Hand-over note, after the visit to the machine-tending integrator

They want a small six-axis robot arm to load machines and assemble parts. We expect to sell 400 a year. Today's arms snag their hoses on fixtures, so nothing may run along the outside.

What they need:
- 7 kg at 700 mm, measured from the second axis to the wrist centre. The load's centre lies up to 100 mm in front of the tool face.
- Fully loaded and stretched: 250°/s on the three main axes, 400°/s on the wrist axes. The base turns at least 300° in all.
- Repeatability ±0.02 mm.
- Mass 31 kg, since two fitters lift it onto a pedestal.
- Base within 260 mm wide and 360 mm deep, cabinet plug not counted. The pedestal has four M10 on a 184 mm square.
- Tool face to ISO 9409-1-40-4-M6.
- Near the wrist: two 6 bar air lines with M5 ports, and a 12-pole M12 socket.
- IP40, in halls up to 40 °C.

Our standard cabinet holds the drives, brake supplies and stop circuit. It runs on 220 V, allows 1,700 W of rated motor power, and ends in a 108-pole plug, size 24 B.

The arm must still know its position after a year in store without power. With the drives dead, a fitter must be able to free one axis, but only by two deliberate acts. If a main axis runs into its end at full speed and load, the arm must catch it, and repair should take one shift.

Works cost: 5,500 euros without the cabinet.

We have turning, milling, sheet-metal, welding, painting and assembly in house. Around us are foundries for sand, gravity, pressure and investment casting, a forge, extruders, plastic and rubber moulders, printing bureaus, gear cutters, and the usual dealers in drives, bearings and electronics.

## Design

**What 7 kg asks of each axis**

The load weighs 69 N. Stretched level, its centre lies 700 + 78 + 100 = 878 mm from J2, which makes 60 N m. The links roughly double that: I estimate 120 N m at J2 and 56 N m at J3. J4 and J5 see 69 N × 0.178 m = 12 N m plus a little for the wrist. J6 sees nothing from a load on its axis, and 7 N m from one 100 mm to the side.

**Joints held on both sides**

The upper arm is 325 mm and the forearm 375 mm, with the J4 line 25 mm above J3. The stretched reach is 325 + √(375² + 25²) = 701 mm.

The arm could hang on one side of each joint. J1's peak of 178 N m would then tilt J2's reducer bearing alone. I fork the shoulder, upper arm and forearm instead. Each far cheek is bolted to a reducer, and each near cheek is a separate support with a ball bearing. At J2 the two bearings stand about 190 mm apart, so 178 N m becomes a pair of 940 N forces. The near side is also free for a hollow journal, through which the harness passes. The price is three more castings and their mass.

**Motors, gears and belts**

Three motor sizes serve: 600 W at J2, 400 W at J1 and J3, and 100 W at each wrist axis. That is exactly 1,700 W. All have brakes and multi-turn encoders, and all drive bought strain-wave reducers with crossed roller bearings.

- J2: an 80:1 unit of size 25 bears 113 N m for good, under the 120 needed. The 120:1 unit bears 140, with 217 at peak. At 5,600 rpm it gives 280°/s. Its motor lies in line inside the drum.
- J1: 97 N m for good and 178 at peak. A motor in line would block the centre, so it stands upright 80 mm behind the axis and drives by belt.
- J3: 64 N m for good, 107 at peak. Its motor sits 185 mm down the arm, which spares J2 about 2.6 N m.
- J4: the belt's 42:28 teeth raise 12.8 N m to 19. Without it, holding the load would take nearly all that the motor gives for good. Peak is 34.
- J5: 19 and 29 N m. The motor lies across the forearm, about 125 mm behind the joint.
- J6: 9 and 23 N m, in line in the wrist.

Each drive gets a current limit, since every motor can give more than its gearing bears.

J1's single crossed roller carries the whole arm, and is good for 258 N m of tilt. By my estimate the stretched arm may start and stop J2 with 180 N m, and turn J1 at 300°/s with 7 kg. The controller plans within both. The shoulder's floor thickens toward its hub because this moment crosses it.

**When an axis runs into its end**

J1 brings about 146 J. A rigid stop would send that into the castings. Instead a hardened pin hits a steel plate, clamped to the deck by four screws, which slips at 500 N m or more. Over 26° it absorbs 500 × 0.454 = 227 J, which just covers the 146 J, an estimate, and the 81 J that the motor still adds. The slots allow 28°, which leaves only some 11 J to spare, so a test must confirm it. At J2 and J3 a cast lug meets an acetal buffer pressed into a pocket. Loaded and stretched, these bring about 100 and 53 J, their spinning rotors and wave generators some 15 and 20 J more, and motor and weight add 20 and 15 J. The buffers should take 100 and 70 J, so neither holds. At J2, 100 J in 3.7 mm at a radius of 60 mm also puts some 1,620 N m on J1's bearing, whose races dent at about 1,540. Both joints need longer buffers, J2's softer too, and must stop some degrees sooner, or the links would meet first. The note sets no range for them; the lengths have to be worked out. J5 has a pin and polyurethane buffers. J4 and J6 turn more than once round and have no hard stop.

**Hollow links at 400 a year**

Cut from solid, the shoulder and its support would start as a 240 × 200 × 297 mm block of 38 kg. Pressure dies for nine castings might cost 30,000 euros each, or 675 euros an arm in the first year, an eighth of the cost aim, and steel cores couldn't be drawn from these closed rooms. So the links are sand cast in A356 with sand cores, heat treated to T6, and milled only where another piece sits. Walls are 5 mm in base, shoulder and upper arm, and 4 mm from the elbow on.

The covers are moulded ABS, 2.5 mm thick. One mould serves both shoulder covers and another both forearm covers. Brass sleeves take the screws' force, so the plastic only squeezes its foam gasket from 1.2 to 0.8 mm. Flat plates are laser cut. The journals are C45, turned, hardened and ground for their seals and bearings.

A support warmed by 40 K grows 100 × 11·10⁻⁶ × 40 = 0.044 mm more than its 100 mm bearing. I bore the seat 0.08 mm small and press the bearing in at 100 °C. It floats along its journal, so it doesn't strain the reducer.

**The harness through the joints**

Leads and air tubes rise through J1 as an 18 mm bundle in an acetal sleeve of 23 mm bore, which is pressed into the shoulder, so they never touch the spinning shaft. They climb the near cheek and enter J2 and J3 through hollow trunnions. At J2 the motor's 46 mm end reaches into a 70 mm lined bore, which leaves 12 mm for a layer 8 mm deep. At J4 a 14.5 mm bundle passes a 16 mm sleeve. Only J6's leads and an earth wire go on through J5. Clamps, ties and, in the wrist, a rubber disc hold the harness on both sides of J1 to J5, so no twist reaches a plug.

It parts at three plug bars: in the base, the upper arm and the elbow. Unplugged there, and for J1 at the encoder board and the air fittings too, and with its earth wires unscrewed, it frees an end over which the belts of J1 and J4 slip off.

**With the power off**

Two 2.4 Ah lithium cells feed the encoders' counters with 0.2 mA: 4.8 Ah / 0.2 mA = 24,000 h. They lie behind a hatch in the base's side. To free an axis, the fitter turns a selector to it, then holds two buttons wired in series, each 6 mm down in a guard of its own. With one button, a selector left on an axis would leave a single act. The 24 V come from the cabinet. If that is dead, a release battery that comes with the arm is plugged in instead: two fused 12 V lead batteries of 1.2 Ah in a box, whose 24 B plug reaches only the buttons' pin and the brakes' returns. One brake draws 0.32 A, so they last 1.2 Ah / 0.32 A = 3.75 h at most, and they are charged twice a year. Nothing balances the arm, so the link must be propped first.

**Assembly and service**

Build goes from the base up. Reducers get their pulleys, and motors their plates and belts, on the bench. Each link is bolted to its reducer, and where it lies in a fork, the support then closes that fork. The harness goes in before the covers, over J1 through a hand hole in the shoulder's back. Belted motors slide on slotted plates to set tension. A 5 mm key laid across each joint's seam sets its zero.

**Check against the note**

- Payload and reach: met, 701 mm, and every axis stays under its lasting torque. J2's 120 N m exceeds the 87 N m at which its reducer has its rated life, and J3's 56 exceeds 52, so constant work at full stretch shortens both lives, to about (87/120)³ = 38% and (52/56)³ = 80% at equal speed. Whether that serves must be worked out from the integrator's cycles.
- Speed: the gears allow it, for each axis on its own. J1 about 300°/s loaded, J2 280, J3 355, for 250 asked; the slowest wrist axis 450, for 400. The torque at such speeds isn't shown, as the motors are rated at 3,000 rpm: at 250°/s J2's must give 120 / (120 × 0.8) = 1.25 N m at 5,000 rpm. The motors' torque curves must settle this before release.
- Base turn: met, 340° for 300.
- Repeatability: to be tested.
- Mass: missed. The links with their drives add up to 8.6 + 4.8 + 10.7 + 4.0 + 3.3 + 2.5 = 33.9 kg, an estimate until weighed. The connector plate bears no axis, so it is aluminium; in steel it would weigh 0.5 kg more. The castings of base, shoulder and upper arm weigh some 12 kg by my estimate, too little to lose 2.9 kg by thinner walls alone, so the plates that are still steel must get lighter too. These weigh only some 0.8 kg and would save 0.5 kg at most in aluminium, so the other 2.4 kg must come from the castings and other pieces. How has to be worked out and may cost stiffness; until then a hoist lifts the arm.
- Base size: met, 228 × 317 mm over hatch and plug levers, for 260 × 360.
- Pedestal, tool face, cabinet plug, air and signal: met, with four 11 mm holes on a 184 mm square, four M6 on a 40 mm circle, a 108-pole 24 B inlet, two M5 ports good for 10 bar and a 12-pin M12 socket.
- Nothing outside: met up to the forearm's ports; from there the gripper's own lines run outside.
- 220 V and 1,700 W: met, with no reserve.
- IP40 and the 40 °C hall: to be tested.
- Position after a year: met by calculation, 2.7 years.
- Freeing an axis: met by calculation. Both buttons must be held, wherever the selector was left, and the release battery serves when the cabinet gives no 24 V.
- Overrun: missed at J2 and J3 by the sums above, else to be tested. Buffers are changed or the plate set back, and the gears and J1's bearing checked. Links must come off for this, so repair within one shift is open until a trial has been timed. J2's worst crash may yield the lug's corners, so the shoulder is then checked for cracks.
- Cost: not costed; quotes must be added up against the 5,500 euros before release. Sand casting, shared cover moulds and three motor sizes serve it.

The first elbow housings, forearms and forearm supports should be sectioned for voids.

The model that follows has neither the new stops of J2 and J3 nor the lighter castings and steel plates yet. The stops hold up its release, and the castings the order for patterns. The release battery is in neither the model nor its parts list, and must be ordered with each arm.

design.py (build123d, millimetres) builds the pieces and their assembly, and ends with product, the parts list, where each made piece names the folder of its shop programs. Its other words: bodies: what moves as one, the first standing still; joins: how the copies of a body hold; joints: a tree, each at 0 in the pose drawn; holds_by: the pair that keeps a setting, or hand, or load; couples: gears, screws, belts and cables; cables: drawn only; order: each copy with the way it comes from, and how far; show: about six seconds of the product at work; stands: false if it is held, hung or bolted down; mounted: what a wall, door or bench holds; carries: the load of its use; yearly: how many are made in a year; spec: the ratings, loads, sizes and flows of such a product; drives: what moves each axis; tools: tool points with their payload; unit: two parts of one bought reducer or screw. Part 1 of 5:

FILE: design.py
"""Six-axis robot arm, 7 kg at 700 mm: nine sand castings, six servo motors on strain wave reducers, four belts and a harness inside."""

import functools
import math
from bisect import bisect
from collections import namedtuple
from itertools import accumulate

from build123d import *


# ---------------------------------------------------------------- axes and pose
SHOULDER_Z = 422  # floor to J2
UPPER_ARM = 325  # J2 to J3
ELBOW_OFFSET = 25  # J3 up to the J4 line
FOREARM = 375  # J3 to the wrist centre, along the J4 line
WRIST = 78  # wrist centre to the tool face
LEAN = 29.5
DROOP = 10
BOW = 11.5  # the upper arm's cheeks turn back from the line J3 to J2
BEND = 90 + LEAN + DROOP
J1_RANGE = (-170, 170)
J2_RANGE = (-100, 135)  # from upright, forward is positive
J3_RANGE = (-114, 146)  # from in line with the upper arm
J4_RANGE = (-190, 190)
J5_RANGE = (-120, 120)
J6_RANGE = (-360, 360)
RANGE = {1: J1_RANGE, 2: J2_RANGE, 3: J3_RANGE, 4: J4_RANGE, 5: J5_RANGE, 6: J6_RANGE}

# Each link has z along it and x across it: the drives lie at +x, the harness at -x.
FLOOR = Location()
ARM = Pos(0, 0, SHOULDER_Z) * Rot(-LEAN, 0, 0)
FORE = ARM * Pos(0, 0, UPPER_ARM) * Rot(BEND, 0, 0) * Pos(0, ELBOW_OFFSET, 0)
HAND = FORE * Pos(0, 0, FOREARM)
CHEEK = Pos(0, 0, UPPER_ARM) * Rot(BOW, 0, 0)  # in the upper arm

# ---------------------------------------------------------------- common sizes
WALL = 5  # base, shoulder and upper arm
THIN_WALL = 4  # elbow, forearm and wrist
COVER_WALL, GATE = 2.5, (8, 1.8)
GATE_ROOM = 0.4  # a cover that lies in a recess ends so much short of its seam, for what stays of its gate
SLIM_LUG = 9  # for an M4 on a cast wall: it freezes with the wall
STOCK = 2  # on cast faces that are machined
PRINT = 25  # how far a core reaches into the mould
LEAD = 0.5  # lead-in chamfer
SLIP, PRESS, FLOAT = 0.03, 0.1, 0.02  # off a pilot that slides in, on one that is pressed, and off a journal whose bearing floats
PIN_PRESS = {3: 0.02, 4: 0.03, 5: 0.03, 6: 0.03, 14: 0.04}  # off the reamer for a hardened pin that has to stay in
SEAT_PRESS = {100: 0.08, 65: 0.06}  # off a bearing's seat, which is bored H6: the ring is still tight in aluminium that has warmed by 40 K
RELIEF_W, RELIEF = 2, 0.6  # the run-out at a ground shoulder, and what it takes off the diameter
GAP = 1  # between two links
SEAM = 0.3  # beside a support or a cover
GASKET, FOAM, GASKET_GAP = 1, 1.2, 0.8  # rubber under metal and foam under plastics as cut, and both as squeezed
PITCH = {3: 0.5, 4: 0.7, 5: 0.8, 6: 1, 10: 1, 16: 1.5}
CLEARANCE = {3: 3.4, 4: 4.5, 5: 5.5, 6: 6.6}
HEAD = {3: 5.5, 4: 7, 5: 8.5, 6: 10}
SCOOP = {4: 9.5, 6: 14}  # round a head that is sunk into a link's side
KEY = {3: 2.5, 4: 3, 5: 4, 6: 5}
SET_SCREW = {4: 5, 5: 8}  # lengths
LIMITER = {3: 4.8, 4: 6}  # the brass sleeves round the screws of a moulded cover
ZERO_W, ZERO_L = 5, 5  # a keyway for the zero key on each side of each joint's seam
ZERO_FLOOR = {1: 95.5, 2: 67.5, 3: 64.5, 4: 53.5, 5: 41.5, 6: 20.5}  # from the axis, the same for both; parallel flanks of about 2 mm or more stand above the round floor

# ---------------------------------------------------------------- base
FOOT, FOOT_T, FOOT_R, FOOT_BLEND = 220, 16, 12, 7
FOOT_HOLES, FOOT_HOLE = 184, 11  # for M10
FOOT_DOWELS, FOOT_DOWEL = (188, 136), 8
BASE_R, BASE_TOP_R, BASE_H = 105, 100, 198
DECK_Z, DECK_T, DECK_D = 184, 10, 187
BASE_FLOOR = 16
PAD_X, PAD_W, PAD_TOP, PAD_BLEND = 101, 110, 180, 8
SIDE, SIDE_R, SIDE_T, SIDE_SCREWS = (PAD_W, 162), 6, 5, (94, 146)  # the plate on the pad
SIDE_OPENING, SIDE_RIM = (78, 146), 6  # behind it
HATCH_Z, HATCH, HATCH_H = 105, (80, 112), 9
HATCH_SCREWS, HATCH_WINDOW = (66, 98), (52, 84)
CARRIER_SCREW = (15, 65)  # above the hatch, from the middle of the side plate
CARRIER, CARRIER_Y = (44, 106), 18  # holds the cells
BOX_W, BOX_FRONT, BOX_REAR, BOX_TOP = 168, 104, 164, 200
BOX_TROUGH, BOX_CORNER = (152, 14), (16, 34)  # core out the box's floor behind the bottom plate and over its corners
BOX_STEP, BOX_STEP_X, BOX_STEP_H = (26, 26), 54, 3.5  # on each rear corner of the box's top
NECK_W, NECK_TOP = 144, 184
PANEL, PANEL_R, PANEL_T, PANEL_Z = (152, 186), 5, 4, 103
PANEL_OPENING, PANEL_SCREWS, PANEL_RIM = (124, 156), (138, 172), 10
BOTTOM, BOTTOM_R, BOTTOM_T, BOTTOM_Y, BOTTOM_DEPTH = (154, 210), 25, 2, 28, 6.5
BOTTOM_OPENING, BOTTOM_SCREWS = (130, 188), (142, 150)
GUARD_Y, GUARD_W, GUARD_Z, GUARD_SCREWS = 114, 122, (122, 180), (53, 152)  # a wall between the leads in the box and J1's belt
GUARD_LEG, GUARD_RIB = (38, 54), (48, 6)  # the inner and lower edge of its leg, which holds plugs; the ribs that close its sides, from x and so thick

# ---------------------------------------------------------------- shoulder
# Rows: z, half width, y from, y to, fullness (2 is an ellipse, 12 nearly square).
SHOULDER_ROWS = [(196, 100, -100, 100, 2), (215, 100.5, -98, 98, 2.05), (240, 102, -88, 88, 2.35), (270, 105, -73, 73, 3.1), (300, 109, -58, 58, 4.6),
                 (330, 112, -52, 52, 7), (360, 116, -59, 59, 9.5), (390, 119, -70, 70, 11.5), (410, 120, -73.5, 73.5, 12), (SHOULDER_Z, 120, -74, 74, 12)]
SHOULDER_FOOT = BASE_H + GAP
FORK = 83  # inner faces of the shoulder's and the upper arm's cheeks
SLOT_Z, SLOT_R = 303, 8
SHOULDER_SPLIT, SHOULDER_STEP = -46, 215  # where the support parts from the shoulder
SHOULDER_SUPPORT_SCREWS = [(53, 285), (68, 228)]  # y, z; front and rear
SHOULDER_DOWEL = (41, 288)
SHOULDER_RIM = 102  # the cover's face
SHOULDER_COVER_END = 296
SHOULDER_LEDGE = 6  # behind the cover's lower rim: it joins the cheek to the wall and bears the gasket
SHOULDER_COVER_SCREWS = [(0, 65), (62, 20), (-62, 20), (47, -66), (-47, -66)]  # about J2
SHOULDER_POCKET_R, HUB_R = 66, 56
SHOULDER_HUB_R, SHOULDER_FLOOR_R, SHOULDER_FLOOR = 50, 78, 10  # the floor thins from its hub out to this radius and thickness
CAP_D, CAP_T = 75, 8  # closes the way to J1's screws
HAND_HOLE, HAND_HOLE_AT, HAND_HOLE_TILT = (72, 46), (8, 82.5, 256), 26  # in the shoulder's back, to lay the harness over J1 by; as seen from behind
LID, LID_R, LID_T, LID_SCREWS, LID_RIM = (92, 71), 8, 3, (80, 59), 12  # closes it
LID_SILL = 3  # the lid's pad reaches so much further down, to cover the holes of the lower screws, which slope toward its underside
GREASE_CAP_D, GREASE_CAP_T = 24, 7  # keeps J2's grease in, over the end screw of its motor

# ---------------------------------------------------------------- upper arm
DRUM_R, DRUM_X = 72, FORK - GAP
DRUM_CROWN = 1.6  # the pattern's draft
CHEEK_R, CHEEK_LOW_R, CHEEK_LENGTH = 67, 63, 178  # at the cover's face
CHEEK_FRONT_R, CHEEK_REAR_R = 330, 1000
CHEEK_CROWN = 7
ARM_RIM, ARM_COVER_H, ARM_COVER_DRAFT, ARM_COVER_R = 104, 14, 8, 9
ARM_SCOOP = 11  # each of the cover's screws lies in a scoop that is open to the rim
ARM_COVER_SCREWS = [(0, 59.5), (-57.5, -15), (60.5, -15), (-49, -135), (59, -148), (0, -233.5)]  # about J3
WAIST_ROWS = [(15, 79, -66, 66, 6), (55, 78, -53, 78, 4.6), (95, 77, -44, 88, 3.8), (135, 77, -39, 92, 3.4), (175, 77, -37, 84, 3.2), (205, 77, -36, 70, 3.2)]
WAIST_CROWN = 0.08  # the pattern's draft
WAIST_BLEND, NOTCH_Z, NOTCH_RISE = 15, 184, 66
ARM_SPLIT, ARM_STEP = -42, 80  # where the support parts from the arm
ARM_SUPPORT_SCREWS = [(-27, 96)]  # y, z: sunk from outside
ARM_INNER_SCREWS = [(-12, 168), (84, 146), (63, 110)]  # under the cover
ARM_DOWEL = (-22, 152)
FOLD, FOLD_R = -118, 76  # the notch's rear lip is cut back round the forearm, folded so far and rolled any way
MOTOR_WAY = 83  # behind J2's trunnion: the motor comes out here while the arm stays on its reducer
HARNESS_WAY = (32, 48)  # a gap in that hole's rim, by which the harness passes the motor
ARM_WEB, J3_BOSS = (74, 89), 99  # between the J3 motor and its belt, and under J3's reducer

# ---------------------------------------------------------------- elbow, forearm and wrist
ELBOW_R, ELBOW_END = 71, 16  # the drum's end holds J3's stop
ELBOW_ROWS = [(-96, 50, -87, 38, 4), (-74, 52, -89, 45, 4), (-40, 57, -90, 55, 3.5), (0, 61, -84, 61, 2.8), (40, 61, -71, 62, 2.3), (70, 59, -60, 59, 2.05), (92, 58, -58, 58, 2)]
ELBOW_FRONT, ELBOW_REAR, ELBOW_COVER_H = 87, -74, 15
ELBOW_COVER_SCREWS = [(34, 31), (-34, 31), (20, -81.5), (-20, -81.5)]
FORE_ROWS = [(84, 58, -58, 58, 2), (105, 59, -58, 58, 2.1), (140, 64, -57, 57, 3), (180, 69, -56, 56, 5.5), (220, 71.5, -55, 55, 8), (300, 73, -52, 52, 10), (FOREARM, 73, -49, 49, 10)]
FORE_FOOT = ELBOW_FRONT + GAP
FORE_FORK, FORE_ROOT = 46, 285
FORE_SPLIT, FORE_STEP = -30, 108  # where the support parts from the forearm
FORE_SUPPORT_SCREWS, FORE_INNER_SCREWS, FORE_DOWEL = (40, 121), (39, 273), (44, 260)  # y, z; above and below
FORE_RIM, FORE_COVER_END = 58, 166
FORE_COVER_SCREWS = [(0, 42.5), (43, -46), (-43, -46), (46, -177), (-46, -177)]  # about J5
FORE_WEB, FORE_WEB_FROM = 33.5, 199  # carries the J5 motor
FORE_CAP_D, FORE_CAP_T = 47, 7  # closes the way to J4's screws
PORT_PAD, PORT_PAD_Y, PORT_PAD_Z = (42, 66), 57.5, 224
SOCKET_Z, SOCKET_H, SOCKET_DEPTH = 241, 20, 12
AIR_PORT_Z, AIR_PORT_X, PORT_DEPTH = 204, 10, 14
WRIST_R, WRIST_X, WRIST_FRONT = 46, FORE_FORK - GAP, 52
WRIST_REAR, WRIST_TAIL_R, WRIST_TAIL_END = -85, 35, 16
WRIST_ZERO = 122  # degrees from the top to J5's zero notch
NOSE_D, NOSE_T, NOSE_STEP_D, NOSE_L, NOSE_PCD, NOSE_KEYWAY = 88, 10, 68, 17, 79, 2
O_RING, O_RING_ROOM = 1.5, 1.15  # behind the nose
MOTOR_RING, MOTOR_RING_ROOM = 1, 0.77  # round the pilots of the J2 and J6 motors
TOOL_SPIGOT, TOOL_RECESS, TOOL_RECESS_DEPTH, TOOL_PCD, TOOL_M, TOOL_PIN = 50, 25, 6, 40, 6, 6  # ISO 9409-1-40-4-M6

# ---------------------------------------------------------------- drives
# A reducer stands on the input side of its flange, with its output face at z = face. Its nose carries the track of a lip seal.
Reducer = namedtuple("Reducer", "size ratio flange thick pcd screws m body depth nose face output out_pcd out_screws out_m bore end end_pcd end_z seal")
REDUCER = {
    1: Reducer(25, 80, 115, 9, 102, 12, 4, 90, 27.5, 90, 23, 76, 57, 12, 4, 29, 42, 35.5, -33.5, 105),
    2: Reducer(25, 120, 107, 10, 96, 10, 5, 85, 10, 85, 36, 66, 48, 8, 6, 20, None, None, None, 100),
    3: Reducer(20, 100, 95, 8, 84, 12, 3, 74, 25.5, 75, 21, 62, 46, 8, 4, 21, 34, 27.5, -31.5, 90),
    4: Reducer(17, 50, 84, 7, 74, 12, 3, 64, 28.5, 65, 22, 54, 40, 12, 3, 19, 32, 25.5, -34.5, 80),
    5: Reducer(17, 80, 72, 4, 64, 8, 3, 72, 0, 55, 26, 44, 32, 8, 3, 12, 32, 25.5, -2.5, 68),
    6: Reducer(14, 50, 70, 6, 63, 8, 3, 52, 18, 55, 14, 40, 17, 6, 4, 10, None, None, None, 62),
}
PILOT, SEAL_W, SEAL_DEPTH = 2.5, 5, 8  # in the link that an output carries
WEB = {1: 12, 2: 8, 3: 8, 4: 7, 5: 5, 6: 4}  # under the screws of each output
OUTPUT_DOWEL = {1: (6, 16), 2: (6, 16), 3: (6, 16), 4: (3, 10), 5: (3, 10), 6: (3, 10)}  # one clocks each output to its link
FLANGE_DOWEL = {1: (4, 10), 2: (4, 10), 3: (4, 10), 4: (4, 10), 5: (3, 10), 6: (3, 16)}  # and one each housing
DIAMOND_SHANK = {(3, 10): 3, (3, 16): 4, (4, 10): 5, (6, 16): 5}  # all are diamond pins; where one has a step to its shank, that keeps it between link and reducer
DIAMOND_LAND, DIAMOND_WIDTH = 0.2, 0.7  # of its diameter: a diamond pin bears on two lands, and gives way toward the pilot
TOOL_DOWEL_PCD, FLANGE_DOWEL_SUNK = 30, {1: 5, 2: 5, 3: 5, 4: 5, 5: 6, 6: 6}
ADAPTER_D, ADAPTER_T, ADAPTER_WAY = 56, 4, 57  # J6's motor adapter, and the wrist's bore for it and the plugs
Motor = namedtuple("Motor", "frame corner pilot pilot_h pcd m screws shaft reach key flange stator brake length cap end_m plugs")
LARGE_MOTOR = Motor(60, 5, 50, 3, 70, 5, 4, 14, 30, 5, 7, 58, 90, 112, 46, 5, 40)  # 400 W
J2_MOTOR = LARGE_MOTOR._replace(stator=74, brake=106, length=128)  # 600 W
SMALL_MOTOR = Motor(40, 4, 30, 2.5, 46, 4, 2, 8, 25, 3, 6, 50, 82, 102, 34, 3, 25)  # 100 W
PLUG, PLUG_PITCH = (9, 7, 14), 15
HUB_WEB, HEAD_ROOM = 2, 3  # under a shaft's end screw, and for the screw heads in a pulley
DIRECT, DIRECT_SCREW = {2: 20, 6: 25}, {2: 16, 6: 12}  # from a reducer's flange back to the face of a motor in line, and that motor's screws: 1.8 and 1.5 diameters of thread
# HTD 5M and 3M: a pulley's groove has a round root, slanting flanks and rounded tips.
Toothing = namedtuple("Toothing", "pitch width back land tooth root flank tip depth face rim hub hub_l set_m pilot length above")
HTD5 = Toothing(5, 9, 1.17, 0.57, [(0.58, 1.94), (1.07, 1.61), (1.44, 0.97), (1.6, 0)], 1.65, 6, 0.48, 2.2, 11, 1.5, 33, 8, 5, 2, 11, 21)
HTD3 = Toothing(3, 6, 0.8, 0.38, [(0.35, 1.15), (0.65, 0.94), (0.88, 0.55), (1, 0)], 0.91, 7, 0.3, 1.3, 7, 1, 20, 8, 4, 1.5, 5.5, 20)
Belt = namedtuple("Belt", "form wheel pinion teeth motor")
BELT = {1: Belt(HTD5, 36, 30, 65, LARGE_MOTOR), 3: Belt(HTD5, 30, 30, 104, LARGE_MOTOR), 4: Belt(HTD3, 42, 28, 69, SMALL_MOTOR), 5: Belt(HTD3, 42, 42, 125, SMALL_MOTOR)}
PLATE_T, PLATE_SLOTS, PLATE_SLIDE = {LARGE_MOTOR: 5, SMALL_MOTOR: 4}, 26, 4
PLATE = {LARGE_MOTOR: (62, 92, 78), SMALL_MOTOR: (44, 64, 54)}  # length, width, across the slots
TAB_W, TAB_H, TAB_AT, TENSION_Z = 14, 18, 31, 12.5  # J5's tensioner
BLOCK, BLOCK_AT, BLOCK_SCREWS = (10, 30, 17), 41, 20
BEARING, TRUNNION_SEAL_W = (80, 100, 10), 7
TRUNNION_X, TRUNNION_T, TRUNNION_BORE, TRUNNION_L, TRUNNION_PCD = 72, 5, 73, 28.5, 91
RING_BEARING, RING_SEAL = (50, 65, 7), (50, 60, 4)
LINER_BORE, LINER_LIP = 70, (79, 2)  # acetal in each trunnion, for the harness to slide on
RING_X, RING_D, RING_T, RING_BORE, RING_L, RING_PCD, RING_GROOVE = 37, 66, 4, 42, 24.5, 58, (48.8, 1.6)
RING_STEP, RING_WAY, SNAP_RING_ROOM = (32, 9), 51, 0.5  # the bore behind the cable grip, the wrist's hole behind that, and the bearing's room to float
GRIP_T, GRIP_SLIT, GRIP_SQUEEZE, GRIP_EARTH = 5, 1, 0.3, 8  # a rubber disc in the ring holds J6's leads
RING_LINER_BORE, RING_LINER_LIP, RING_LINER_R = 37, (60, 2), 2  # acetal over the ring's bore and end, its snap ring and its bearing, with a round mouth
SLEEVE = {1: (40, 46, 27, 23, 83), 4: (28, 33, 18, 16, 75)}  # head, collar, tube, bore, length
BARB, BARB_H = 0.5, 0.75  # on a sleeve's head, behind the wall that it is pressed into
CLAMP, CLAMP_SCREWS = (54, 10, 2), 44
CLAMP_ROOM, PAD_SIZE, PAD_SQUEEZE = {2: 12, 3: 12, 5: 6}, (31, 8), 0.8  # a slit rubber block round the leads, across and along them; it is higher than its room under the clamp
PAD_WINDOW = {2: (27, 6.6), 3: (19, 6.5)}  # 169 mm2 for 173 of leads, and 114 for 118
WRIST_LANES = (3, -3, -8)  # at J5 the power lead, the encoder lead and the earth wire have a hole each
SHEET, BRACKET_W, BRACKET_LEG = 2, 10, 42
TONGUE, TIE_END, LUG_T = 17.5, 3, 8  # of a tie bar; from a tie to the end of its tongue or leg; the cast lug under a bar
TIE_WAIST, TIE_PLAY = 7, 0.4  # a tie lies in two notches, behind a head that keeps it on
CABLE_D, BUNDLE, TIE_W = 4, {1: 18, 2: 18, 3: 18, 4: 14.5}, 4.8
# The harness parts at three plug bars: behind J1's motor, under the harness cover and under the elbow cover. Each kind of electric plug has a width and a key of its own.
PLUG_W, PLUG_H, PLUG_PLAY = {"Power": 10, "Encoder": 8, "Signal": 12, "Air": 8}, 8, 0.3
SOCKET_BACK, SOCKET_MOUTH, PLUG_BACK = 10, 4, 14  # from a bar's face
BREAKS = {1: {lead: (50, 62 + 11 * k) for k, lead in enumerate([(2, 0), (3, 0), (4, 0), (5, 0), (6, 0), ("user", 0)])},  # a motor's power lead is 0 and its encoder lead 1
          2: {(motor, side): (14 * motor - 3, -27 - 12 * side) for motor in (2, 3) for side in (0, 1)},
          4: {lead: (12 * k - 24, 22.5) for k, lead in enumerate([(6, 1), (6, 0), ("user", 0), (5, 1), (5, 0)])} | {("air", side): (56 * side - 28, 9) for side in (0, 1)}}
ARM_BAR, ARM_BAR_NOTCH, SPACER = (17, 47, 47), (41, 14, 22), (8, 20)  # its edges about the tie bar; a notch that lets a boss of the support pass; the two spacers that it stands on
ELBOW_BAR, ELBOW_BAR_Z, ELBOW_BAR_SCREWS = (35, 2, 14, 39), -42, (14, 34)  # half its width; where its ears, its middle and its top end
EARTH_D, TAG_T, TAG_L, TAG_BARREL, WIRE_D = 2.5, 1, 16, 4, 1.8
LOCK_WASHER, EARTH_SEAT = (4.3, 8, 0.5), 0.2  # DIN 6798 A; a bare seat is milled so deep into the connector plate
BOARD, BOARD_R, BOARD_T, BOARD_HOLES, BOARD_HOLE, STANDOFF, STANDOFF_D = (60, 90), 3, 1.6, (52, 82), 3.2, 12, 4.2
BOARD_PORTS = [(8, y) for y in range(-30, 31, 12)]  # encoders J1 to J6
BOARD_HEADER, BOARD_BATTERY, BOARD_PLUG_H = (-20, 12), (-19, -30), 6
INLET, INLET_H, INLET_DEPTH, INLET_CUT, INLET_SCREWS = (43, 140), 29, 14, (35, 112), (32, 130)  # heavy-duty connector, size 24 B
HOLDER, HOLDER_EARS, CELL_D, CELL_L, CELL_X = (34, 58, 12), 68, 14.5, 50.5, 7.7

# ---------------------------------------------------------------- the two buttons that release the brakes
BUTTON_BARREL = 16  # barrel thread, major diameter
BUTTON_HEAD = 18  # head diameter
BUTTON_HEAD_H = 2  # head height
BUTTON_BUTTON = 12  # button diameter
BUTTON_RAISE = 0.3  # how far the button stands above the head
BUTTON_TRAVEL = 2.5  # button travel
BUTTON_THREAD_L = 15  # threaded length behind the panel's front
BUTTON_DEPTH = 26  # depth behind the panel's front, without the tabs
BUTTON_TABS = [[-4.0, 0], [0, 0], [4.0, 0]]  # tabs' places, x and y
BUTTON_TAB_L = 7  # tab length
BUTTON_NUT = 18  # nut across flats
BUTTON_PANEL = 2  # panel thickness for which the nut is drawn
BUTTON_RING = []  # diameter of the light ring, on lit sizes
COLLAR_D, COLLAR_BORE, COLLAR_H, COLLAR_FLOOR = 26, 21, 10, 1.5  # the button lies 6 mm down in this guard

# ---------------------------------------------------------------- the switch that chooses which brake
SELECTOR_D, SELECTOR_H = 26, 14.5  # its body behind the plate
SELECTOR_BUSH_D, SELECTOR_BUSH, SELECTOR_PITCH, SELECTOR_NUT, SELECTOR_PANEL = 10, 8, 0.75, 14, 2  # its nut is drawn for a panel so thick
SELECTOR_SHAFT_D, SELECTOR_SHAFT, SELECTOR_FLAT, SELECTOR_FLAT_L = 6, 20, 4.5, 10
SELECTOR_KEY_X, SELECTOR_KEY_D, SELECTOR_KEY_H = 10.5, 2.8, 1.8  # the peg that keeps it from turning
SELECTOR_RING, SELECTOR_INNER, SELECTOR_POLES, SELECTOR_PIN_W, SELECTOR_PIN_T, SELECTOR_PIN_L = 21.5, 10, 1, 2, 0.5, 6  # the circles of its lugs, and their size
SELECTOR_STEP, SELECTOR_WAYS = 30, 7  # off, then J1 to J6
KNOB_D, KNOB_H, KNOB_GAP, MARK = 18, 13, 9, (24, 2, 0.5)  # the marks that its pointer is read by: circle, size, depth

# ---------------------------------------------------------------- end stops
# J1: a hardened pin meets the tooth of a steel plate, which four screws at 6 N m clamp to the deck. It slips at 500 to 790 N m, and stops the axis
#     against the drive's peak torque within 26 degrees; the ends of its slots back it up. The pin presses its seat with 130 MPa.
# J2, J3: a cast lug runs in a groove and meets an acetal buffer, which springs back from a bump and yields at 120 MPa in a crash.
#     J2's takes 100 J in 3.7 mm and J3's 70 J in 5.5 mm, before the links meet. After a crash the buffer is changed or the plate set back, and the gears are checked.
# J5: a hardened pin in a groove meets a polyurethane buffer.
STOP_R = {1: 84, 2: 60, 3: 57.5, 5: 40.5}
STOP_PIN = {1: (14, 45, 31), 5: (5, 16, 9)}  # diameter, length, of which sunk
STOP_TURN, STOP_PAST = {2: 270, 3: 270 + BOW, 5: 270}, {1: 0.5, 2: 0.5, 3: 0.5, 5: 1}  # degrees: where the pin or lug stands, and its way beyond the range
STOP_PLATE_R, STOP_PLATE_W, STOP_PLATE_T, STOP_SLOT = 67, 18, 8, 6
STOP_SCREWS, STOP_SLIP, WASHER = (39, 51), 28, (5.3, 10, 1)  # degrees to each side of the tooth; ISO 7089 M5
STOP_LUG, STOP_GROOVE, LUG_BACK = {2: 50, 3: 36}, 12, 14  # degrees; a lug is 1 narrower than its groove; the cheek's thickness behind J2's
BUFFER, BUFFER_FOOT, BUFFER_R, BUFFER_T = (20, 10), 7, 3.2, {2: 25, 3: 12}  # its foot fills its pocket, and the rest has room to swell
BUFFER_SEAT, BUFFER_WIDER, BUFFER_TANGENT = 2, 0.4, {2: 7, 3: 0}  # its pocket is so much deeper and wider than the groove, and lies along the groove so far behind its face
BUFFER_GAP, BUFFER_GAP_AT = 8, 11  # at J3 the pocket's inner wall would run out to a feather in the recess; a gap ends it square, 1.4 thick


# ---------------------------------------------------------------- places
WAYS = {"+X": ((1, 0, 0), (0, 1, 0)), "-X": ((-1, 0, 0), (0, -1, 0)), "+Y": ((0, 1, 0), (-1, 0, 0)), "-Y": ((0, -1, 0), (1, 0, 0)), "+Z": ((0, 0, 1), (1, 0, 0)), "-Z": ((0, 0, -1), (-1, 0, 0))}
HERE, OVER = Location(), Rot(0, 180, 0)


def facing(way, x=0, y=0, z=0):
    """A place at x, y, z whose own z looks that way."""
    return Location(Plane((x, y, z), x_dir=WAYS[way][1], z_dir=WAYS[way][0]))


def up(height):
    return Pos(0, 0, height)


def ring(place, pcd, count, start=0):
    return [place * Rot(0, 0, start + 360 * k / count) * Pos(pcd / 2, 0, 0) for k in range(count)]


def grid(place, size, rows=2):
    return [place * Pos(side * size[0] / 2, size[1] * (k / (rows - 1) - 0.5), 0) for side in (1, -1) for k in range(rows)]


def spots(place, points):
    return [place * Pos(x, y, 0) for x, y in points]


def pair(point):
    return [point, (-point[0], point[1])]


def belt_centres(belt):
    """The distance of the axes at which the belt is taut."""
    r1, r2 = (n * belt.form.pitch / (2 * math.pi) for n in (belt.wheel, belt.pinion))
    slant = 0
    for _ in range(8):
        centres = (belt.teeth * belt.form.pitch - math.pi * (r1 + r2) - 2 * slant * (r1 - r2)) / (2 * math.cos(slant))
        slant = math.asin((r1 - r2) / centres)
    return centres, slant, r1, r2


def belt_height(axis):
    """The belt's middle, from the face of the reducer's input end."""
    return BELT[axis].form.face / 2 - (BELT[axis].form.pilot if BELT[axis].form is HTD3 else 0)


# The reducers, each in the link that holds its housing; then their outputs in the links that they carry.
SEAT = {1: facing("+Z", z=DECK_Z), 2: facing("+X", 64), 3: facing("-X", 66, 0, UPPER_ARM), 4: facing("+Z", z=74), 5: facing("-X", 56, 0, FOREARM), 6: facing("+Z", z=50)}
FACE = {n: SEAT[n] * up(REDUCER[n].face) for n in SEAT}
OUTPUT = {1: FACE[1], 2: up(SHOULDER_Z) * FACE[2], 3: Pos(0, -ELBOW_OFFSET, -UPPER_ARM) * FACE[3], 4: FACE[4], 5: up(-FOREARM) * FACE[5], 6: FACE[6]}
# Belts and motor faces: z along the motor's shaft, x from the reducer to the motor.
BELT_TURN = {1: Rot(0, 0, 90), 3: OVER * Rot(0, 0, BOW - 90), 4: Rot(0, 0, -90), 5: OVER * Rot(0, 0, -90)}
BELT_AT = {n: SEAT[n] * up(REDUCER[n].end_z - belt_height(n)) * BELT_TURN[n] for n in BELT}
PLATE_AT = {n: BELT_AT[n] * Pos(belt_centres(b)[0], 0, -b.form.above) for n, b in BELT.items()}
MOTOR_AT = {1: PLATE_AT[1] * Rot(0, 0, -90), 2: SEAT[2] * up(-DIRECT[2]), 3: PLATE_AT[3] * Rot(0, 0, -90), 4: PLATE_AT[4] * Rot(0, 0, 90), 5: PLATE_AT[5] * Rot(0, 0, -90), 6: SEAT[6] * up(-DIRECT[6]) * Rot(0, 0, 90)}
MOTOR = {1: LARGE_MOTOR, 2: J2_MOTOR, 3: LARGE_MOTOR, 4: SMALL_MOTOR, 5: SMALL_MOTOR, 6: SMALL_MOTOR}

SIDE_FACE = facing("-X", -PAD_X, 0, PAD_TOP - SIDE[1] / 2)
SIDE_AT = SIDE_FACE * up(GASKET_GAP)
HATCH_AT = Pos(0, HATCH_Z - SIDE_FACE.position.Z, SIDE_T)  # this and the next two: on the side plate
CARRIER_AT = up(-STANDOFF)
HOLDER_AT = CARRIER_AT * Pos(0, HATCH_AT.position.Y, SHEET)
PANEL_FACE = facing("+Y", 0, BOX_REAR, PANEL_Z)
PANEL_AT = PANEL_FACE * up(GASKET_GAP)
BOTTOM_FACE = facing("-Z", 0, BOTTOM_Y, BOTTOM_DEPTH)
STOP_PLATE_AT = facing("+Z", z=DECK_Z) * Rot(0, 0, 180)
INLET_AT = Pos(42, 7, PANEL_T)  # this and the next five: on the connector plate
AIR_INLETS = spots(up(PANEL_T), [(4, 66), (4, 44)])
BUTTONS_AT = spots(up(PANEL_T + COLLAR_FLOOR), [(-44, 33), (-18, 48)])
SELECTOR_AT = Pos(-44, 62) * Rot(0, 0, -90)
PANEL_EARTH_AT = Pos(12, -66, EARTH_SEAT) * OVER
BOARD_AT = Pos(-28, -25, PANEL_T - STANDOFF) * OVER
SHOULDER_FACE = {s: facing(way, s * SHOULDER_RIM, 0, SHOULDER_Z) for s, way in ((1, "+X"), (-1, "-X"))}
LID_FACE = Pos(*HAND_HOLE_AT) * Rot(HAND_HOLE_TILT, 0, 0) * facing("+Y")
ARM_FACE = {s: CHEEK * facing(way, s * ARM_RIM) for s, way in ((1, "+X"), (-1, "-X"))}
FORE_FACE = {s: facing(way, s * FORE_RIM, 0, FOREARM) for s, way in ((1, "+X"), (-1, "-X"))}
ELBOW_FACE = facing("-Z", z=ELBOW_REAR)
TRUNNION_AT = {2: facing("-X", -TRUNNION_X), 3: facing("-X", -TRUNNION_X, -ELBOW_OFFSET)}
SUPPORT_AT = {2: facing("+X", -FORK, 0, SHOULDER_Z), 3: facing("+X", -FORK, 0, UPPER_ARM), 5: facing("+X", -FORE_FORK, 0, FOREARM)}
RING_AT = facing("-X", -RING_X)
STOP_FACE = {2: facing("+X", DRUM_X), 3: facing("+X", DRUM_X, -ELBOW_OFFSET), 5: facing("+X", WRIST_X)}  # with the groove
CHEEK_FACE = {2: facing("-X", FORK, 0, SHOULDER_Z), 3: facing("-X", FORK, 0, UPPER_ARM), 5: facing("-X", FORE_FORK, 0, FOREARM)}  # across the seam from it
LUG_AT = {n: face * Rot(0, 0, 180 - STOP_TURN[n]) for n, face in CHEEK_FACE.items()}
STOP_PIN_AT = {1: facing("-Z", STOP_R[1], 0, SHOULDER_FOOT), 5: LUG_AT[5] * Pos(STOP_R[5], 0)}
EARTH_AT = {"base": facing("+Y", -51, 138, 34), "shoulder": SHOULDER_FACE[-1] * Pos(-40, -48) * Rot(0, 0, -140), "upper arm": ARM_FACE[-1] * Pos(-58, -115) * Rot(0, 0, -90),
            "elbow": ELBOW_FACE * Pos(-42, 8) * Rot(0, 0, -90), "forearm": FORE_FACE[-1] * Pos(42, -157) * Rot(0, 0, 90), "wrist": RING_AT * OVER * Pos(20.5, 0) * Rot(0, 0, 90)}
SECOND_EARTH_AT = {"base": facing("+Y", -33, 138, 34), "elbow": ELBOW_FACE * Pos(42, 8) * Rot(0, 0, 90)}  # where the harness parts, each end has a screw of its own
# Beyond J2, J3 and J4 the harness is tied to a bar: x runs along its screws and y along its tongue.
TIE_BAR_AT = {2: facing("-X", ARM_SPLIT, 10, 98) * Rot(0, 0, 180), 3: PLATE_AT[4] * Pos(-PLATE_SLOTS, -PLATE[SMALL_MOTOR][2] / 2) * Rot(180, 0, 0), 4: facing("-X", FORE_SPLIT, -6, 174)}
PLUG_BAR_AT = {1: facing("+Y", 0, GUARD_Y), 2: TIE_BAR_AT[2] * up(SHEET + SPACER[1]), 4: facing("-Z", z=ELBOW_BAR_Z)}
BREAK_AT = {n: {lead: Pos(x, y, SHEET) * Rot(0, 0, 90 * (n == 4)) for lead, (x, y) in leads.items()} for n, leads in BREAKS.items()}  # on its bar
CLAMP_AT = {2: SHOULDER_FACE[-1] * Pos(0, -90), 3: ARM_FACE[-1] * Pos(-6, -90), 5: FORE_FACE[-1] * Pos(0, -64)}
BLOCK_PLACE = PLATE_AT[5] * Pos(BLOCK_AT, 0)
SLOT_CAP_AT = facing("+Z", z=SLOT_Z)
FORE_CAP_AT = facing("+Z", z=FORE_ROOT)
PORT_FACE = facing("+Y", 0, PORT_PAD_Y, PORT_PAD_Z)
SOCKET_AT = facing("+Y", 0, PORT_PAD_Y, SOCKET_Z)
AIR_PORTS = [facing("+Y", s * AIR_PORT_X, PORT_PAD_Y, AIR_PORT_Z) for s in (1, -1)]
NOSE_AT = facing("+Z", z=WRIST_FRONT)

# ---------------------------------------------------------------- screwed joints
# All screws are class 12.9 and are set in thread locker, but for the earth screws, which have toothed washers, and those of the moulded covers,
# which go in dry with a nylon patch, and are tightened on brass sleeves so that the plastic bears only its gasket's push.
Bolts = namedtuple("Bolts", "m length seats grip")  # seats: under the heads; grip: from there to the thread
COVER_SEAT = 3.2  # a cover's thickness under its screws


def flange_bolts(axis, place=HERE):
    r = REDUCER[axis]
    length, under = {1: (16, 0), 2: (20, 0), 3: (16, 0), 4: (14, 0), 5: (10, 0), 6: (16, 4)}[axis]
    return Bolts(r.m, length, ring(place * (OVER if axis == 5 else up(r.thick)), r.pcd, r.screws, 180 / r.screws), r.thick + under)


def output_bolts(axis, place=HERE):
    r = REDUCER[axis]
    return Bolts(r.out_m, {1: 20, 2: 16, 3: 14, 4: 12, 5: 10, 6: 8}[axis], ring(place * up(WEB[axis]), r.out_pcd, r.out_screws), WEB[axis])


def pulley_bolts(axis, place=HERE):
    web = BELT[axis].form.length - HEAD_ROOM
    return Bolts(3, 14 if web > 4 else 8, ring(place * up(-web) * OVER, REDUCER[axis].end_pcd, 6), web)


def motor_bolts(motor, place=HERE, length=None):
    """On a motor plate they end flush."""
    return Bolts(motor.m, length or motor.flange + PLATE_T[motor], ring(place * up(-motor.flange) * OVER, motor.pcd, motor.screws, 45), motor.flange)


def plate_bolts(axis, side):
    """The two screws in one side of a motor plate; at J1 and J4 those at +y hold the harness bracket too, and J4's others a tie bar."""
    inside, under, thick = axis in (1, 4), SHEET * (axis == 4 or axis == 1 and side > 0), PLATE_T[MOTOR[axis]]
    seats = [PLATE_AT[axis] * Pos(x, side * PLATE[MOTOR[axis]][2] / 2) * (up(-under) * OVER if inside else up(thick)) for x in (PLATE_SLOTS / 2, -PLATE_SLOTS / 2)]
    return Bolts(4, 12 + under, seats, thick + under)


def plate_holes(axis):
    return [threaded(plate_bolts(axis, side), {1: 9, 3: 8, 5: 7}.get(axis)) for side in (1, -1)]


def adapter_bolts(place=HERE):
    return Bolts(4, 16, ring(place * up(-DIRECT[2]) * OVER, 76, 4), DIRECT[2] - REDUCER[2].depth)


def trunnion_bolts(place=HERE):
    return Bolts(4, 12, ring(place * up(TRUNNION_T), TRUNNION_PCD, 6), TRUNNION_T)


def ring_bolts(place=HERE):
    return Bolts(3, 10, ring(place * up(RING_T), RING_PCD, 4, 45), RING_T)


def nose_bolts(place=HERE):
    return Bolts(3, 16, ring(place * up(NOSE_T), NOSE_PCD, 12, 15), NOSE_T)


def cover_bolts(face, points, m=4):
    return Bolts(m, 10, spots(face * up(GASKET_GAP + COVER_SEAT), points), GASKET_GAP + COVER_SEAT)


def arm_cover_points(side):
    return [(side * y, z) for y, z in ARM_COVER_SCREWS]


def support_bolts(m, length, split, grip, points):
    return Bolts(m, length, [facing("-X", split - grip, y, z) for y, z in points], grip)


def clamp_bolts(place=HERE):
    return Bolts(3, 8, spots(place * up(CLAMP[2]), pair((CLAMP_SCREWS / 2, 0))), CLAMP[2])


def earth_bolt(place, length=8):
    return Bolts(4, length, [place * up(TAG_T + LOCK_WASHER[2])], TAG_T + LOCK_WASHER[2])


def tie_bar_bolts(place=HERE):
    return Bolts(4, 8, spots(place * up(SHEET), [(PLATE_SLOTS / 2, 0), (3 * PLATE_SLOTS / 2, 0)]), SHEET)


def plug_bar_bolts(axis, place=HERE):
    """The upper arm's hold its tie bar too."""
    seats = tie_bar_bolts(place).seats if axis == 2 else spots(place * up(SHEET), pair(GUARD_SCREWS if axis == 1 else ELBOW_BAR_SCREWS))
    return Bolts(4, 30, seats, 2 * SHEET + SPACER[1]) if axis == 2 else Bolts(4, 8, seats, SHEET)


def block_bolts(place=HERE):
    return Bolts(4, 25, spots(place * up(BLOCK[2]), [(0, BLOCK_SCREWS / 2), (0, -BLOCK_SCREWS / 2)]), BLOCK[2])


HATCH_POINTS = [(p.position.X, p.position.Y) for p in grid(HERE, HATCH_SCREWS)]
PANEL_BOLTS = Bolts(4, 10, grid(up(PANEL_T), PANEL_SCREWS, 3), PANEL_T + GASKET_GAP)
BOTTOM_BOLTS = Bolts(3, 8, grid(up(BOTTOM_T), BOTTOM_SCREWS, 3), BOTTOM_T + GASKET_GAP)
INLET_BOLTS = Bolts(4, 8, grid(INLET_AT * up(4), INLET_SCREWS), 4)
SIDE_BOLTS = Bolts(4, 10, grid(up(SIDE_T - 3), SIDE_SCREWS), SIDE_T - 3 + GASKET_GAP)
CARRIER_BOLTS = Bolts(3, 8, spots(up(SIDE_T - 3), pair(CARRIER_SCREW)), SIDE_T - 3)
HOLDER_BOLTS = Bolts(3, 6, spots(HOLDER_AT * up(2), [(0, HOLDER_EARS / 2), (0, -HOLDER_EARS / 2)]), 2)
LID_BOLTS = Bolts(4, 10, grid(up(LID_T), LID_SCREWS), LID_T + GASKET_GAP)
STOP_BOLTS = Bolts(5, 20, [STOP_PLATE_AT * Rot(0, 0, side * turn) * Pos(STOP_PLATE_R, 0, STOP_PLATE_T + WASHER[2]) for side in (1, -1) for turn in STOP_SCREWS], STOP_PLATE_T + WASHER[2])
PANEL_EARTH_BOLT, WRIST_EARTH_BOLT = earth_bolt(PANEL_EARTH_AT, 6), earth_bolt(EARTH_AT["wrist"], 6)
SHOULDER_JOIN = support_bolts(6, 20, SHOULDER_SPLIT, 10, [p for point in SHOULDER_SUPPORT_SCREWS for p in pair(point)])
ARM_JOIN = support_bolts(6, 20, ARM_SPLIT, 10, ARM_SUPPORT_SCREWS + ARM_INNER_SCREWS)
FORE_JOIN = support_bolts(4, 14, FORE_SPLIT, 7, pair(FORE_SUPPORT_SCREWS) + pair(FORE_INNER_SCREWS))
# A support finds its place on its journal; one dowel, in a slot that points at the axis, only keeps it from turning.
DOWEL_D, DOWEL_L, DOWEL_SLOT = 5, 12, 7
SUPPORT_PIN = {2: facing("-X", SHOULDER_SPLIT, *SHOULDER_DOWEL), 3: facing("-X", ARM_SPLIT, *ARM_DOWEL), 5: facing("-X", FORE_SPLIT, *FORE_DOWEL)}


def output_dowel(axis, place=HERE):
    """Between two screws, looking at the reducer."""
    r = REDUCER[axis]
    return ring(place, TOOL_DOWEL_PCD if axis == 6 else r.out_pcd, 1, 180 / r.out_screws)[0] * OVER


def flange_dowel(axis, place=HERE):
    """On the seat in the link, looking at the reducer."""
    r = REDUCER[axis]
    return place * Pos(r.pcd / 2, 0) * (up(r.thick) * OVER if axis == 5 else up(-ADAPTER_T * (axis == 6)))


def placed(place, bolts):
    return bolts._replace(seats=[place * seat for seat in bolts.seats])


# ---------------------------------------------------------------- machined features
# Each is cut from where its places look; a piece's program works through the same list.
Cut = namedtuple("Cut", "kind places d depth more")


def drilled(places, d, depth):
    return Cut("drill", places, d, depth, None)


def reamed(places, d, depth):
    return Cut("ream", places, d, depth, None)


def shank_of(size):
    return DIAMOND_SHANK.get(size, size[0])


def pin_hole(place, d, depth):
    return reamed([place], d - PIN_PRESS[d], depth)


def tapped(places, m, depth, through=False):
    return Cut("tap", places, m, depth, through)


def bored(place, d, depth, lead=LEAD):
    return Cut("bore", [place], d, depth, lead)


def sunk(places, d, height):
    """A flat seat for a head, with its way cleared up to height."""
    return Cut("sink", places, d, height, None)


def faced(place, outline, height):
    """All within the outline that stands above the place, up to height."""
    return Cut("face", [place], None, height, outline)


def back_faced(place, d, hole):
    """A seat on the far side of a web, reached through its middle hole."""
    return Cut("back", [place], d, 4, hole)


def grooved(place, radius, width, depth, start, end):
    return Cut("groove", [place], width, depth, (radius, start, end))


def slotted(place, width, length, depth):
    """A slot along x."""
    return Cut("slot", [place], width, depth, length)


def zero_notch(face, floor, turn, length=ZERO_L):
    """A keyway in the rim of a joint's face. When a key, DIN 6885 A 5 x 5, lies between its flanks and its twin's across the seam, the axis stands at zero."""
    return slotted(face * Rot(0, 0, turn) * Pos(floor + 1.5 * ZERO_W, 0), ZERO_W, 3 * ZERO_W, length)


def passing(bolts, thick=None, from_below=False):
    thick = thick or bolts.grip
    return drilled([seat * up(-thick) * OVER for seat in bolts.seats] if from_below else bolts.seats, CLEARANCE[bolts.m], thick)


def threaded(bolts, through=None):
    depth = through or math.ceil(2 * (bolts.length - bolts.grip + 1.5 * PITCH[bolts.m])) / 2
    return tapped([seat * up(-bolts.grip) for seat in bolts.seats], bolts.m, depth, bool(through))


def tap_drill(m):
    return m - PITCH[m]


def output_seat(axis, centre, seal_depth=SEAL_DEPTH):
    """What a link has for the reducer that carries it: seal bore, pilot, middle hole, screw holes and the dowel's hole."""
    r, face = REDUCER[axis], OUTPUT[axis] * OVER
    return [bored(face * up(seal_depth), r.seal, seal_depth - PILOT), bored(face * up(PILOT), r.output, PILOT, 0.3), bored(face, centre, WEB[axis] + STOCK + 1, 2 * BARB if axis in SLEEVE else LEAD),
            passing(output_bolts(axis, OUTPUT[axis]), from_below=True)._replace(depth=WEB[axis] + STOCK), pin_hole(output_dowel(axis, OUTPUT[axis]), shank_of(OUTPUT_DOWEL[axis]), WEB[axis] + STOCK if axis > 1 else OUTPUT_DOWEL[axis][1] / 2)]


def flange_seat(axis, through=None):
    """The holes in the link that holds a reducer's housing."""
    return [threaded(flange_bolts(axis, SEAT[axis]), through), pin_hole(flange_dowel(axis, SEAT[axis]), shank_of(FLANGE_DOWEL[axis]), FLANGE_DOWEL_SUNK[axis])]


def turned(profile, place=HERE):
    """A solid of revolution about z, from (radius, z) corners."""
    return place * Solid.revolve(Face(Wire.make_polygon([(r, 0, z) for r, z in profile])), 360, Axis.Z)

def rod(place, d, z0, z1):
    return place * up(z0) * Solid.make_cylinder(d / 2, z1 - z0)


def block(x0, x1, y0, y1, z0, z1):
    return Solid.make_box(x1 - x0, y1 - y0, z1 - z0, Plane((x0, y0, z0)))


def prism(place, outline, z0, z1, taper=0):
    return place * up(z0) * (Solid.extrude_taper(outline.face(), (0, 0, z1 - z0), taper) if taper else Solid.extrude(outline.face(), (0, 0, z1 - z0)))


@functools.cache
def disc(d):
    with BuildSketch() as sketch:
        Circle(d / 2)
    return sketch.sketch


@functools.cache
def rounded(width, height, radius, x=0, y=0, less=None):
    with BuildSketch() as sketch:
        with Locations((x, y)):
            RectangleRounded(width, height, radius)
        if less:
            Circle(less / 2, mode=Mode.SUBTRACT)
    return sketch.sketch


def arc_slot(radius, start, end, width):
    with BuildSketch() as sketch:
        with BuildLine():
            arc = CenterArc((0, 0), radius, start, end - start)
        SlotArc(arc, width)
    return sketch.sketch


def straight_slot(length, width):
    with BuildSketch() as sketch:
        SlotOverall(length, width)
    return sketch.sketch


def cutter(cut):
    """The room that one feature takes, about its place."""
    r, above = (cut.d or 0) / 2, 0.2
    if cut.kind == "face":
        return prism(HERE, cut.more, 0, cut.depth)
    if cut.kind == "groove":
        return prism(HERE, arc_slot(*cut.more, cut.d), -cut.depth, above)
    if cut.kind == "slot":
        return prism(HERE, straight_slot(cut.more, cut.d), -cut.depth, above)
    if cut.kind in ("sink", "back"):
        return rod(HERE, cut.d, 0, cut.depth)
    if cut.kind == "bore" and cut.more:
        return turned([(0, above), (r + cut.more, above), (r + cut.more, 0), (r, -cut.more), (r, -cut.depth), (0, -cut.depth)])
    if cut.kind == "tap" and not cut.more:
        core, floor = tap_drill(cut.d) / 2, cut.depth + 2 * PITCH[cut.d]
        return turned([(0, above), (r, above), (r, -cut.depth), (core, -cut.depth), (core, -floor), (0, -floor - core * math.tan(math.radians(20)))])
    if cut.kind == "ream":
        return turned([(0, above), (r, above), (r, -cut.depth), (r - 0.1, -cut.depth), (r - 0.1, -cut.depth - 1), (0, -cut.depth - 1 - r * math.tan(math.radians(20)))])
    return rod(HERE, cut.d, -cut.depth - above * (cut.kind != "bore"), above)


def machined(cuts):
    """The cutters of a list of features, in rounds: each face, bore or slot as listed, then all holes together."""
    large = [[place * cutter(cut) for place in cut.places] for cut in cuts if cut.kind not in ("drill", "tap", "ream")]
    holes = [place * cutter(cut) for cut in cuts if cut.kind in ("drill", "tap", "ream") for place in cut.places]
    return large + [holes] * bool(holes)


def finished(blank, cuts):
    with BuildPart() as piece:
        add(blank)
        for cutters in machined(cuts):
            add(cutters, mode=Mode.SUBTRACT)
    return piece.part


# ---------------------------------------------------------------- flowing skins
def section(half, y0, y1, fullness, crown=0):
    """A rounded outline across z, as two splines that meet on the x axis' ends."""
    middle, high, edges = (y0 + y1) / 2, (y1 - y0) / 2, []
    turns = [k * math.pi / 400 for k in range(401)]
    fine = [Vector(math.copysign(abs(math.cos(t)) ** (2 / fullness), math.cos(t)), math.sin(t) ** (2 / fullness) if 0 < k < 400 else 0) for k, t in enumerate(turns)]
    run = [0, *accumulate((b - a).length for a, b in zip(fine, fine[1:]))]
    marks = [(bisect(run, s := run[-1] * k / 20) - 1, s) for k in range(1, 20)]
    unit = [fine[0], *(fine[i] + (fine[i + 1] - fine[i]) * ((s - run[i]) / (run[i + 1] - run[i])) for i, s in marks), fine[-1]]
    for side in (1, -1):
        points = [Vector(side * half * p.X, middle + side * high * p.Y * (1 - crown * p.X ** 2)) for p in unit]
        edges.append(Edge.make_spline(points, [Vector(0, way * side * high * (1 - crown) * run[-1] / 20) for way in (1, -1)], parameters=list(range(21)), scale=False))
    return Wire(edges)


def row_at(rows, z):
    """The row at z, on curves that pass through the given rows and never overshoot them."""
    rates = [[(v - u) / (b[0] - a[0]) for u, v in zip(a, b)] for a, b in zip(rows, rows[1:])]
    slopes = [rates[0], *([2 * p * q / (p + q) if p * q > 0 else 0 for p, q in zip(a, b)] for a, b in zip(rates, rates[1:])), rates[-1]]
    k = max(min(bisect([row[0] for row in rows], z), len(rows) - 1) - 1, 0)
    h = rows[k + 1][0] - rows[k][0]
    t = (z - rows[k][0]) / h
    return [(1 + 2 * t) * (1 - t) ** 2 * a + t * (1 - t) ** 2 * h * p + t * t * (3 - 2 * t) * b + t * t * (t - 1) * h * q for a, b, p, q in zip(rows[k], rows[k + 1], slopes[k], slopes[k + 1])]


def flowing(rows, wall=0, z0=None, z1=None, barrel=False, count=12, crown=0):
    """A smooth solid through rows, or the room inside its wall; a barrel closes it round about x."""
    z0, z1, outlines = rows[0][0] if z0 is None else z0, rows[-1][0] if z1 is None else z1, []
    for z in (z0 + (z1 - z0) * k / (count - 1) for k in range(count)):
        row, ahead = row_at(rows, z), row_at(rows, z + 1)
        half, y0, y1 = (row[i] + way * wall * math.hypot(1, ahead[i] - row[i]) for i, way in ((1, -1), (2, 1), (3, -1)))
        outlines.append(up(z) * section(half, y0, y1, row[4], crown))
    solid = Solid.make_loft(outlines)
    if barrel:
        end = Face(Wire([outlines[-1].edges().sort_by(Axis.Y)[-1], Edge.make_line((-half, 0, z1), (half, 0, z1))]))
        solid = solid.fuse(Solid.revolve(end, 180, Axis((0, 0, z1), (1, 0, 0))))
    return solid


def drum(place, radius, half):
    return turned([(0, -half), (radius, -half), (radius + DRUM_CROWN, 0), (radius, half), (0, half)], place)


def bosses(seats, d, z0, z1):
    return [rod(seat, d, z0, z1) for seat in seats]


def outward(seat, d, middle=0):
    """A slot from a screw out to the front or the rear."""
    with BuildSketch() as slot:
        with Locations((math.copysign(20, middle - seat.position.Y), 0)):
            SlotCenterToCenter(40, d)
    return slot.sketch


def lugs(seats, d, z0, z1, middle=0):
    return [prism(seat, outward(seat, d, middle), z0, z1) for seat in seats]


def trunnion_hollow(axis, radius):
    """Cores out a drum's end, between its wall and the trunnion's seat."""
    inner, end = BEARING[1] / 2 + WALL, DRUM_X - TRUNNION_X - WALL
    with BuildPart() as hollow:
        with BuildSketch(Plane.XZ) as half:
            Polygon((inner - 0.5, -15), (radius - 0.2, -15), (radius - 0.8, end), (inner, end), align=None)
            fillet(half.vertices().group_by(Axis.Y)[-1], 3)
        revolve(axis=Axis.Z)
    return TRUNNION_AT[axis] * hollow.part


Casting = namedtuple("Casting", "skin cores")  # what the pattern forms, and the cores with their prints


def poured(casting):
    with BuildPart() as blank:
        add(casting.skin)
        for core in casting.cores:
            add(core, mode=Mode.SUBTRACT)
    return blank.part


# ---------------------------------------------------------------- base
BASE_EARTHS = [EARTH_AT["base"], SECOND_EARTH_AT["base"]]
GUARD_HOLES = threaded(plug_bar_bolts(1, PLUG_BAR_AT[1]))


def side_pad():
    """Its sides are blended into the column, and a core cuts it off at its face."""
    with BuildPart() as pad:
        for z in (FOOT_T - 1, PAD_TOP):
            column = BASE_R - 0.3 - (BASE_R - BASE_TOP_R) * (z - FOOT_T) / (BASE_H + STOCK - FOOT_T)
            with BuildSketch(Plane.XY.offset(z)) as outline:
                Circle(column)
                add(rounded(60, PAD_W + 6 - 2 * (z - FOOT_T) * math.tan(math.radians(1)), 4, 24 - PAD_X))
                fillet(outline.vertices().filter_by(lambda v: v.X < 0 and abs(math.hypot(v.X, v.Y) - column) < 0.01), PAD_BLEND)
        loft(ruled=True)
        fillet(pad.faces().sort_by(Axis.Z)[-1].edges(), 3)
    return pad.part
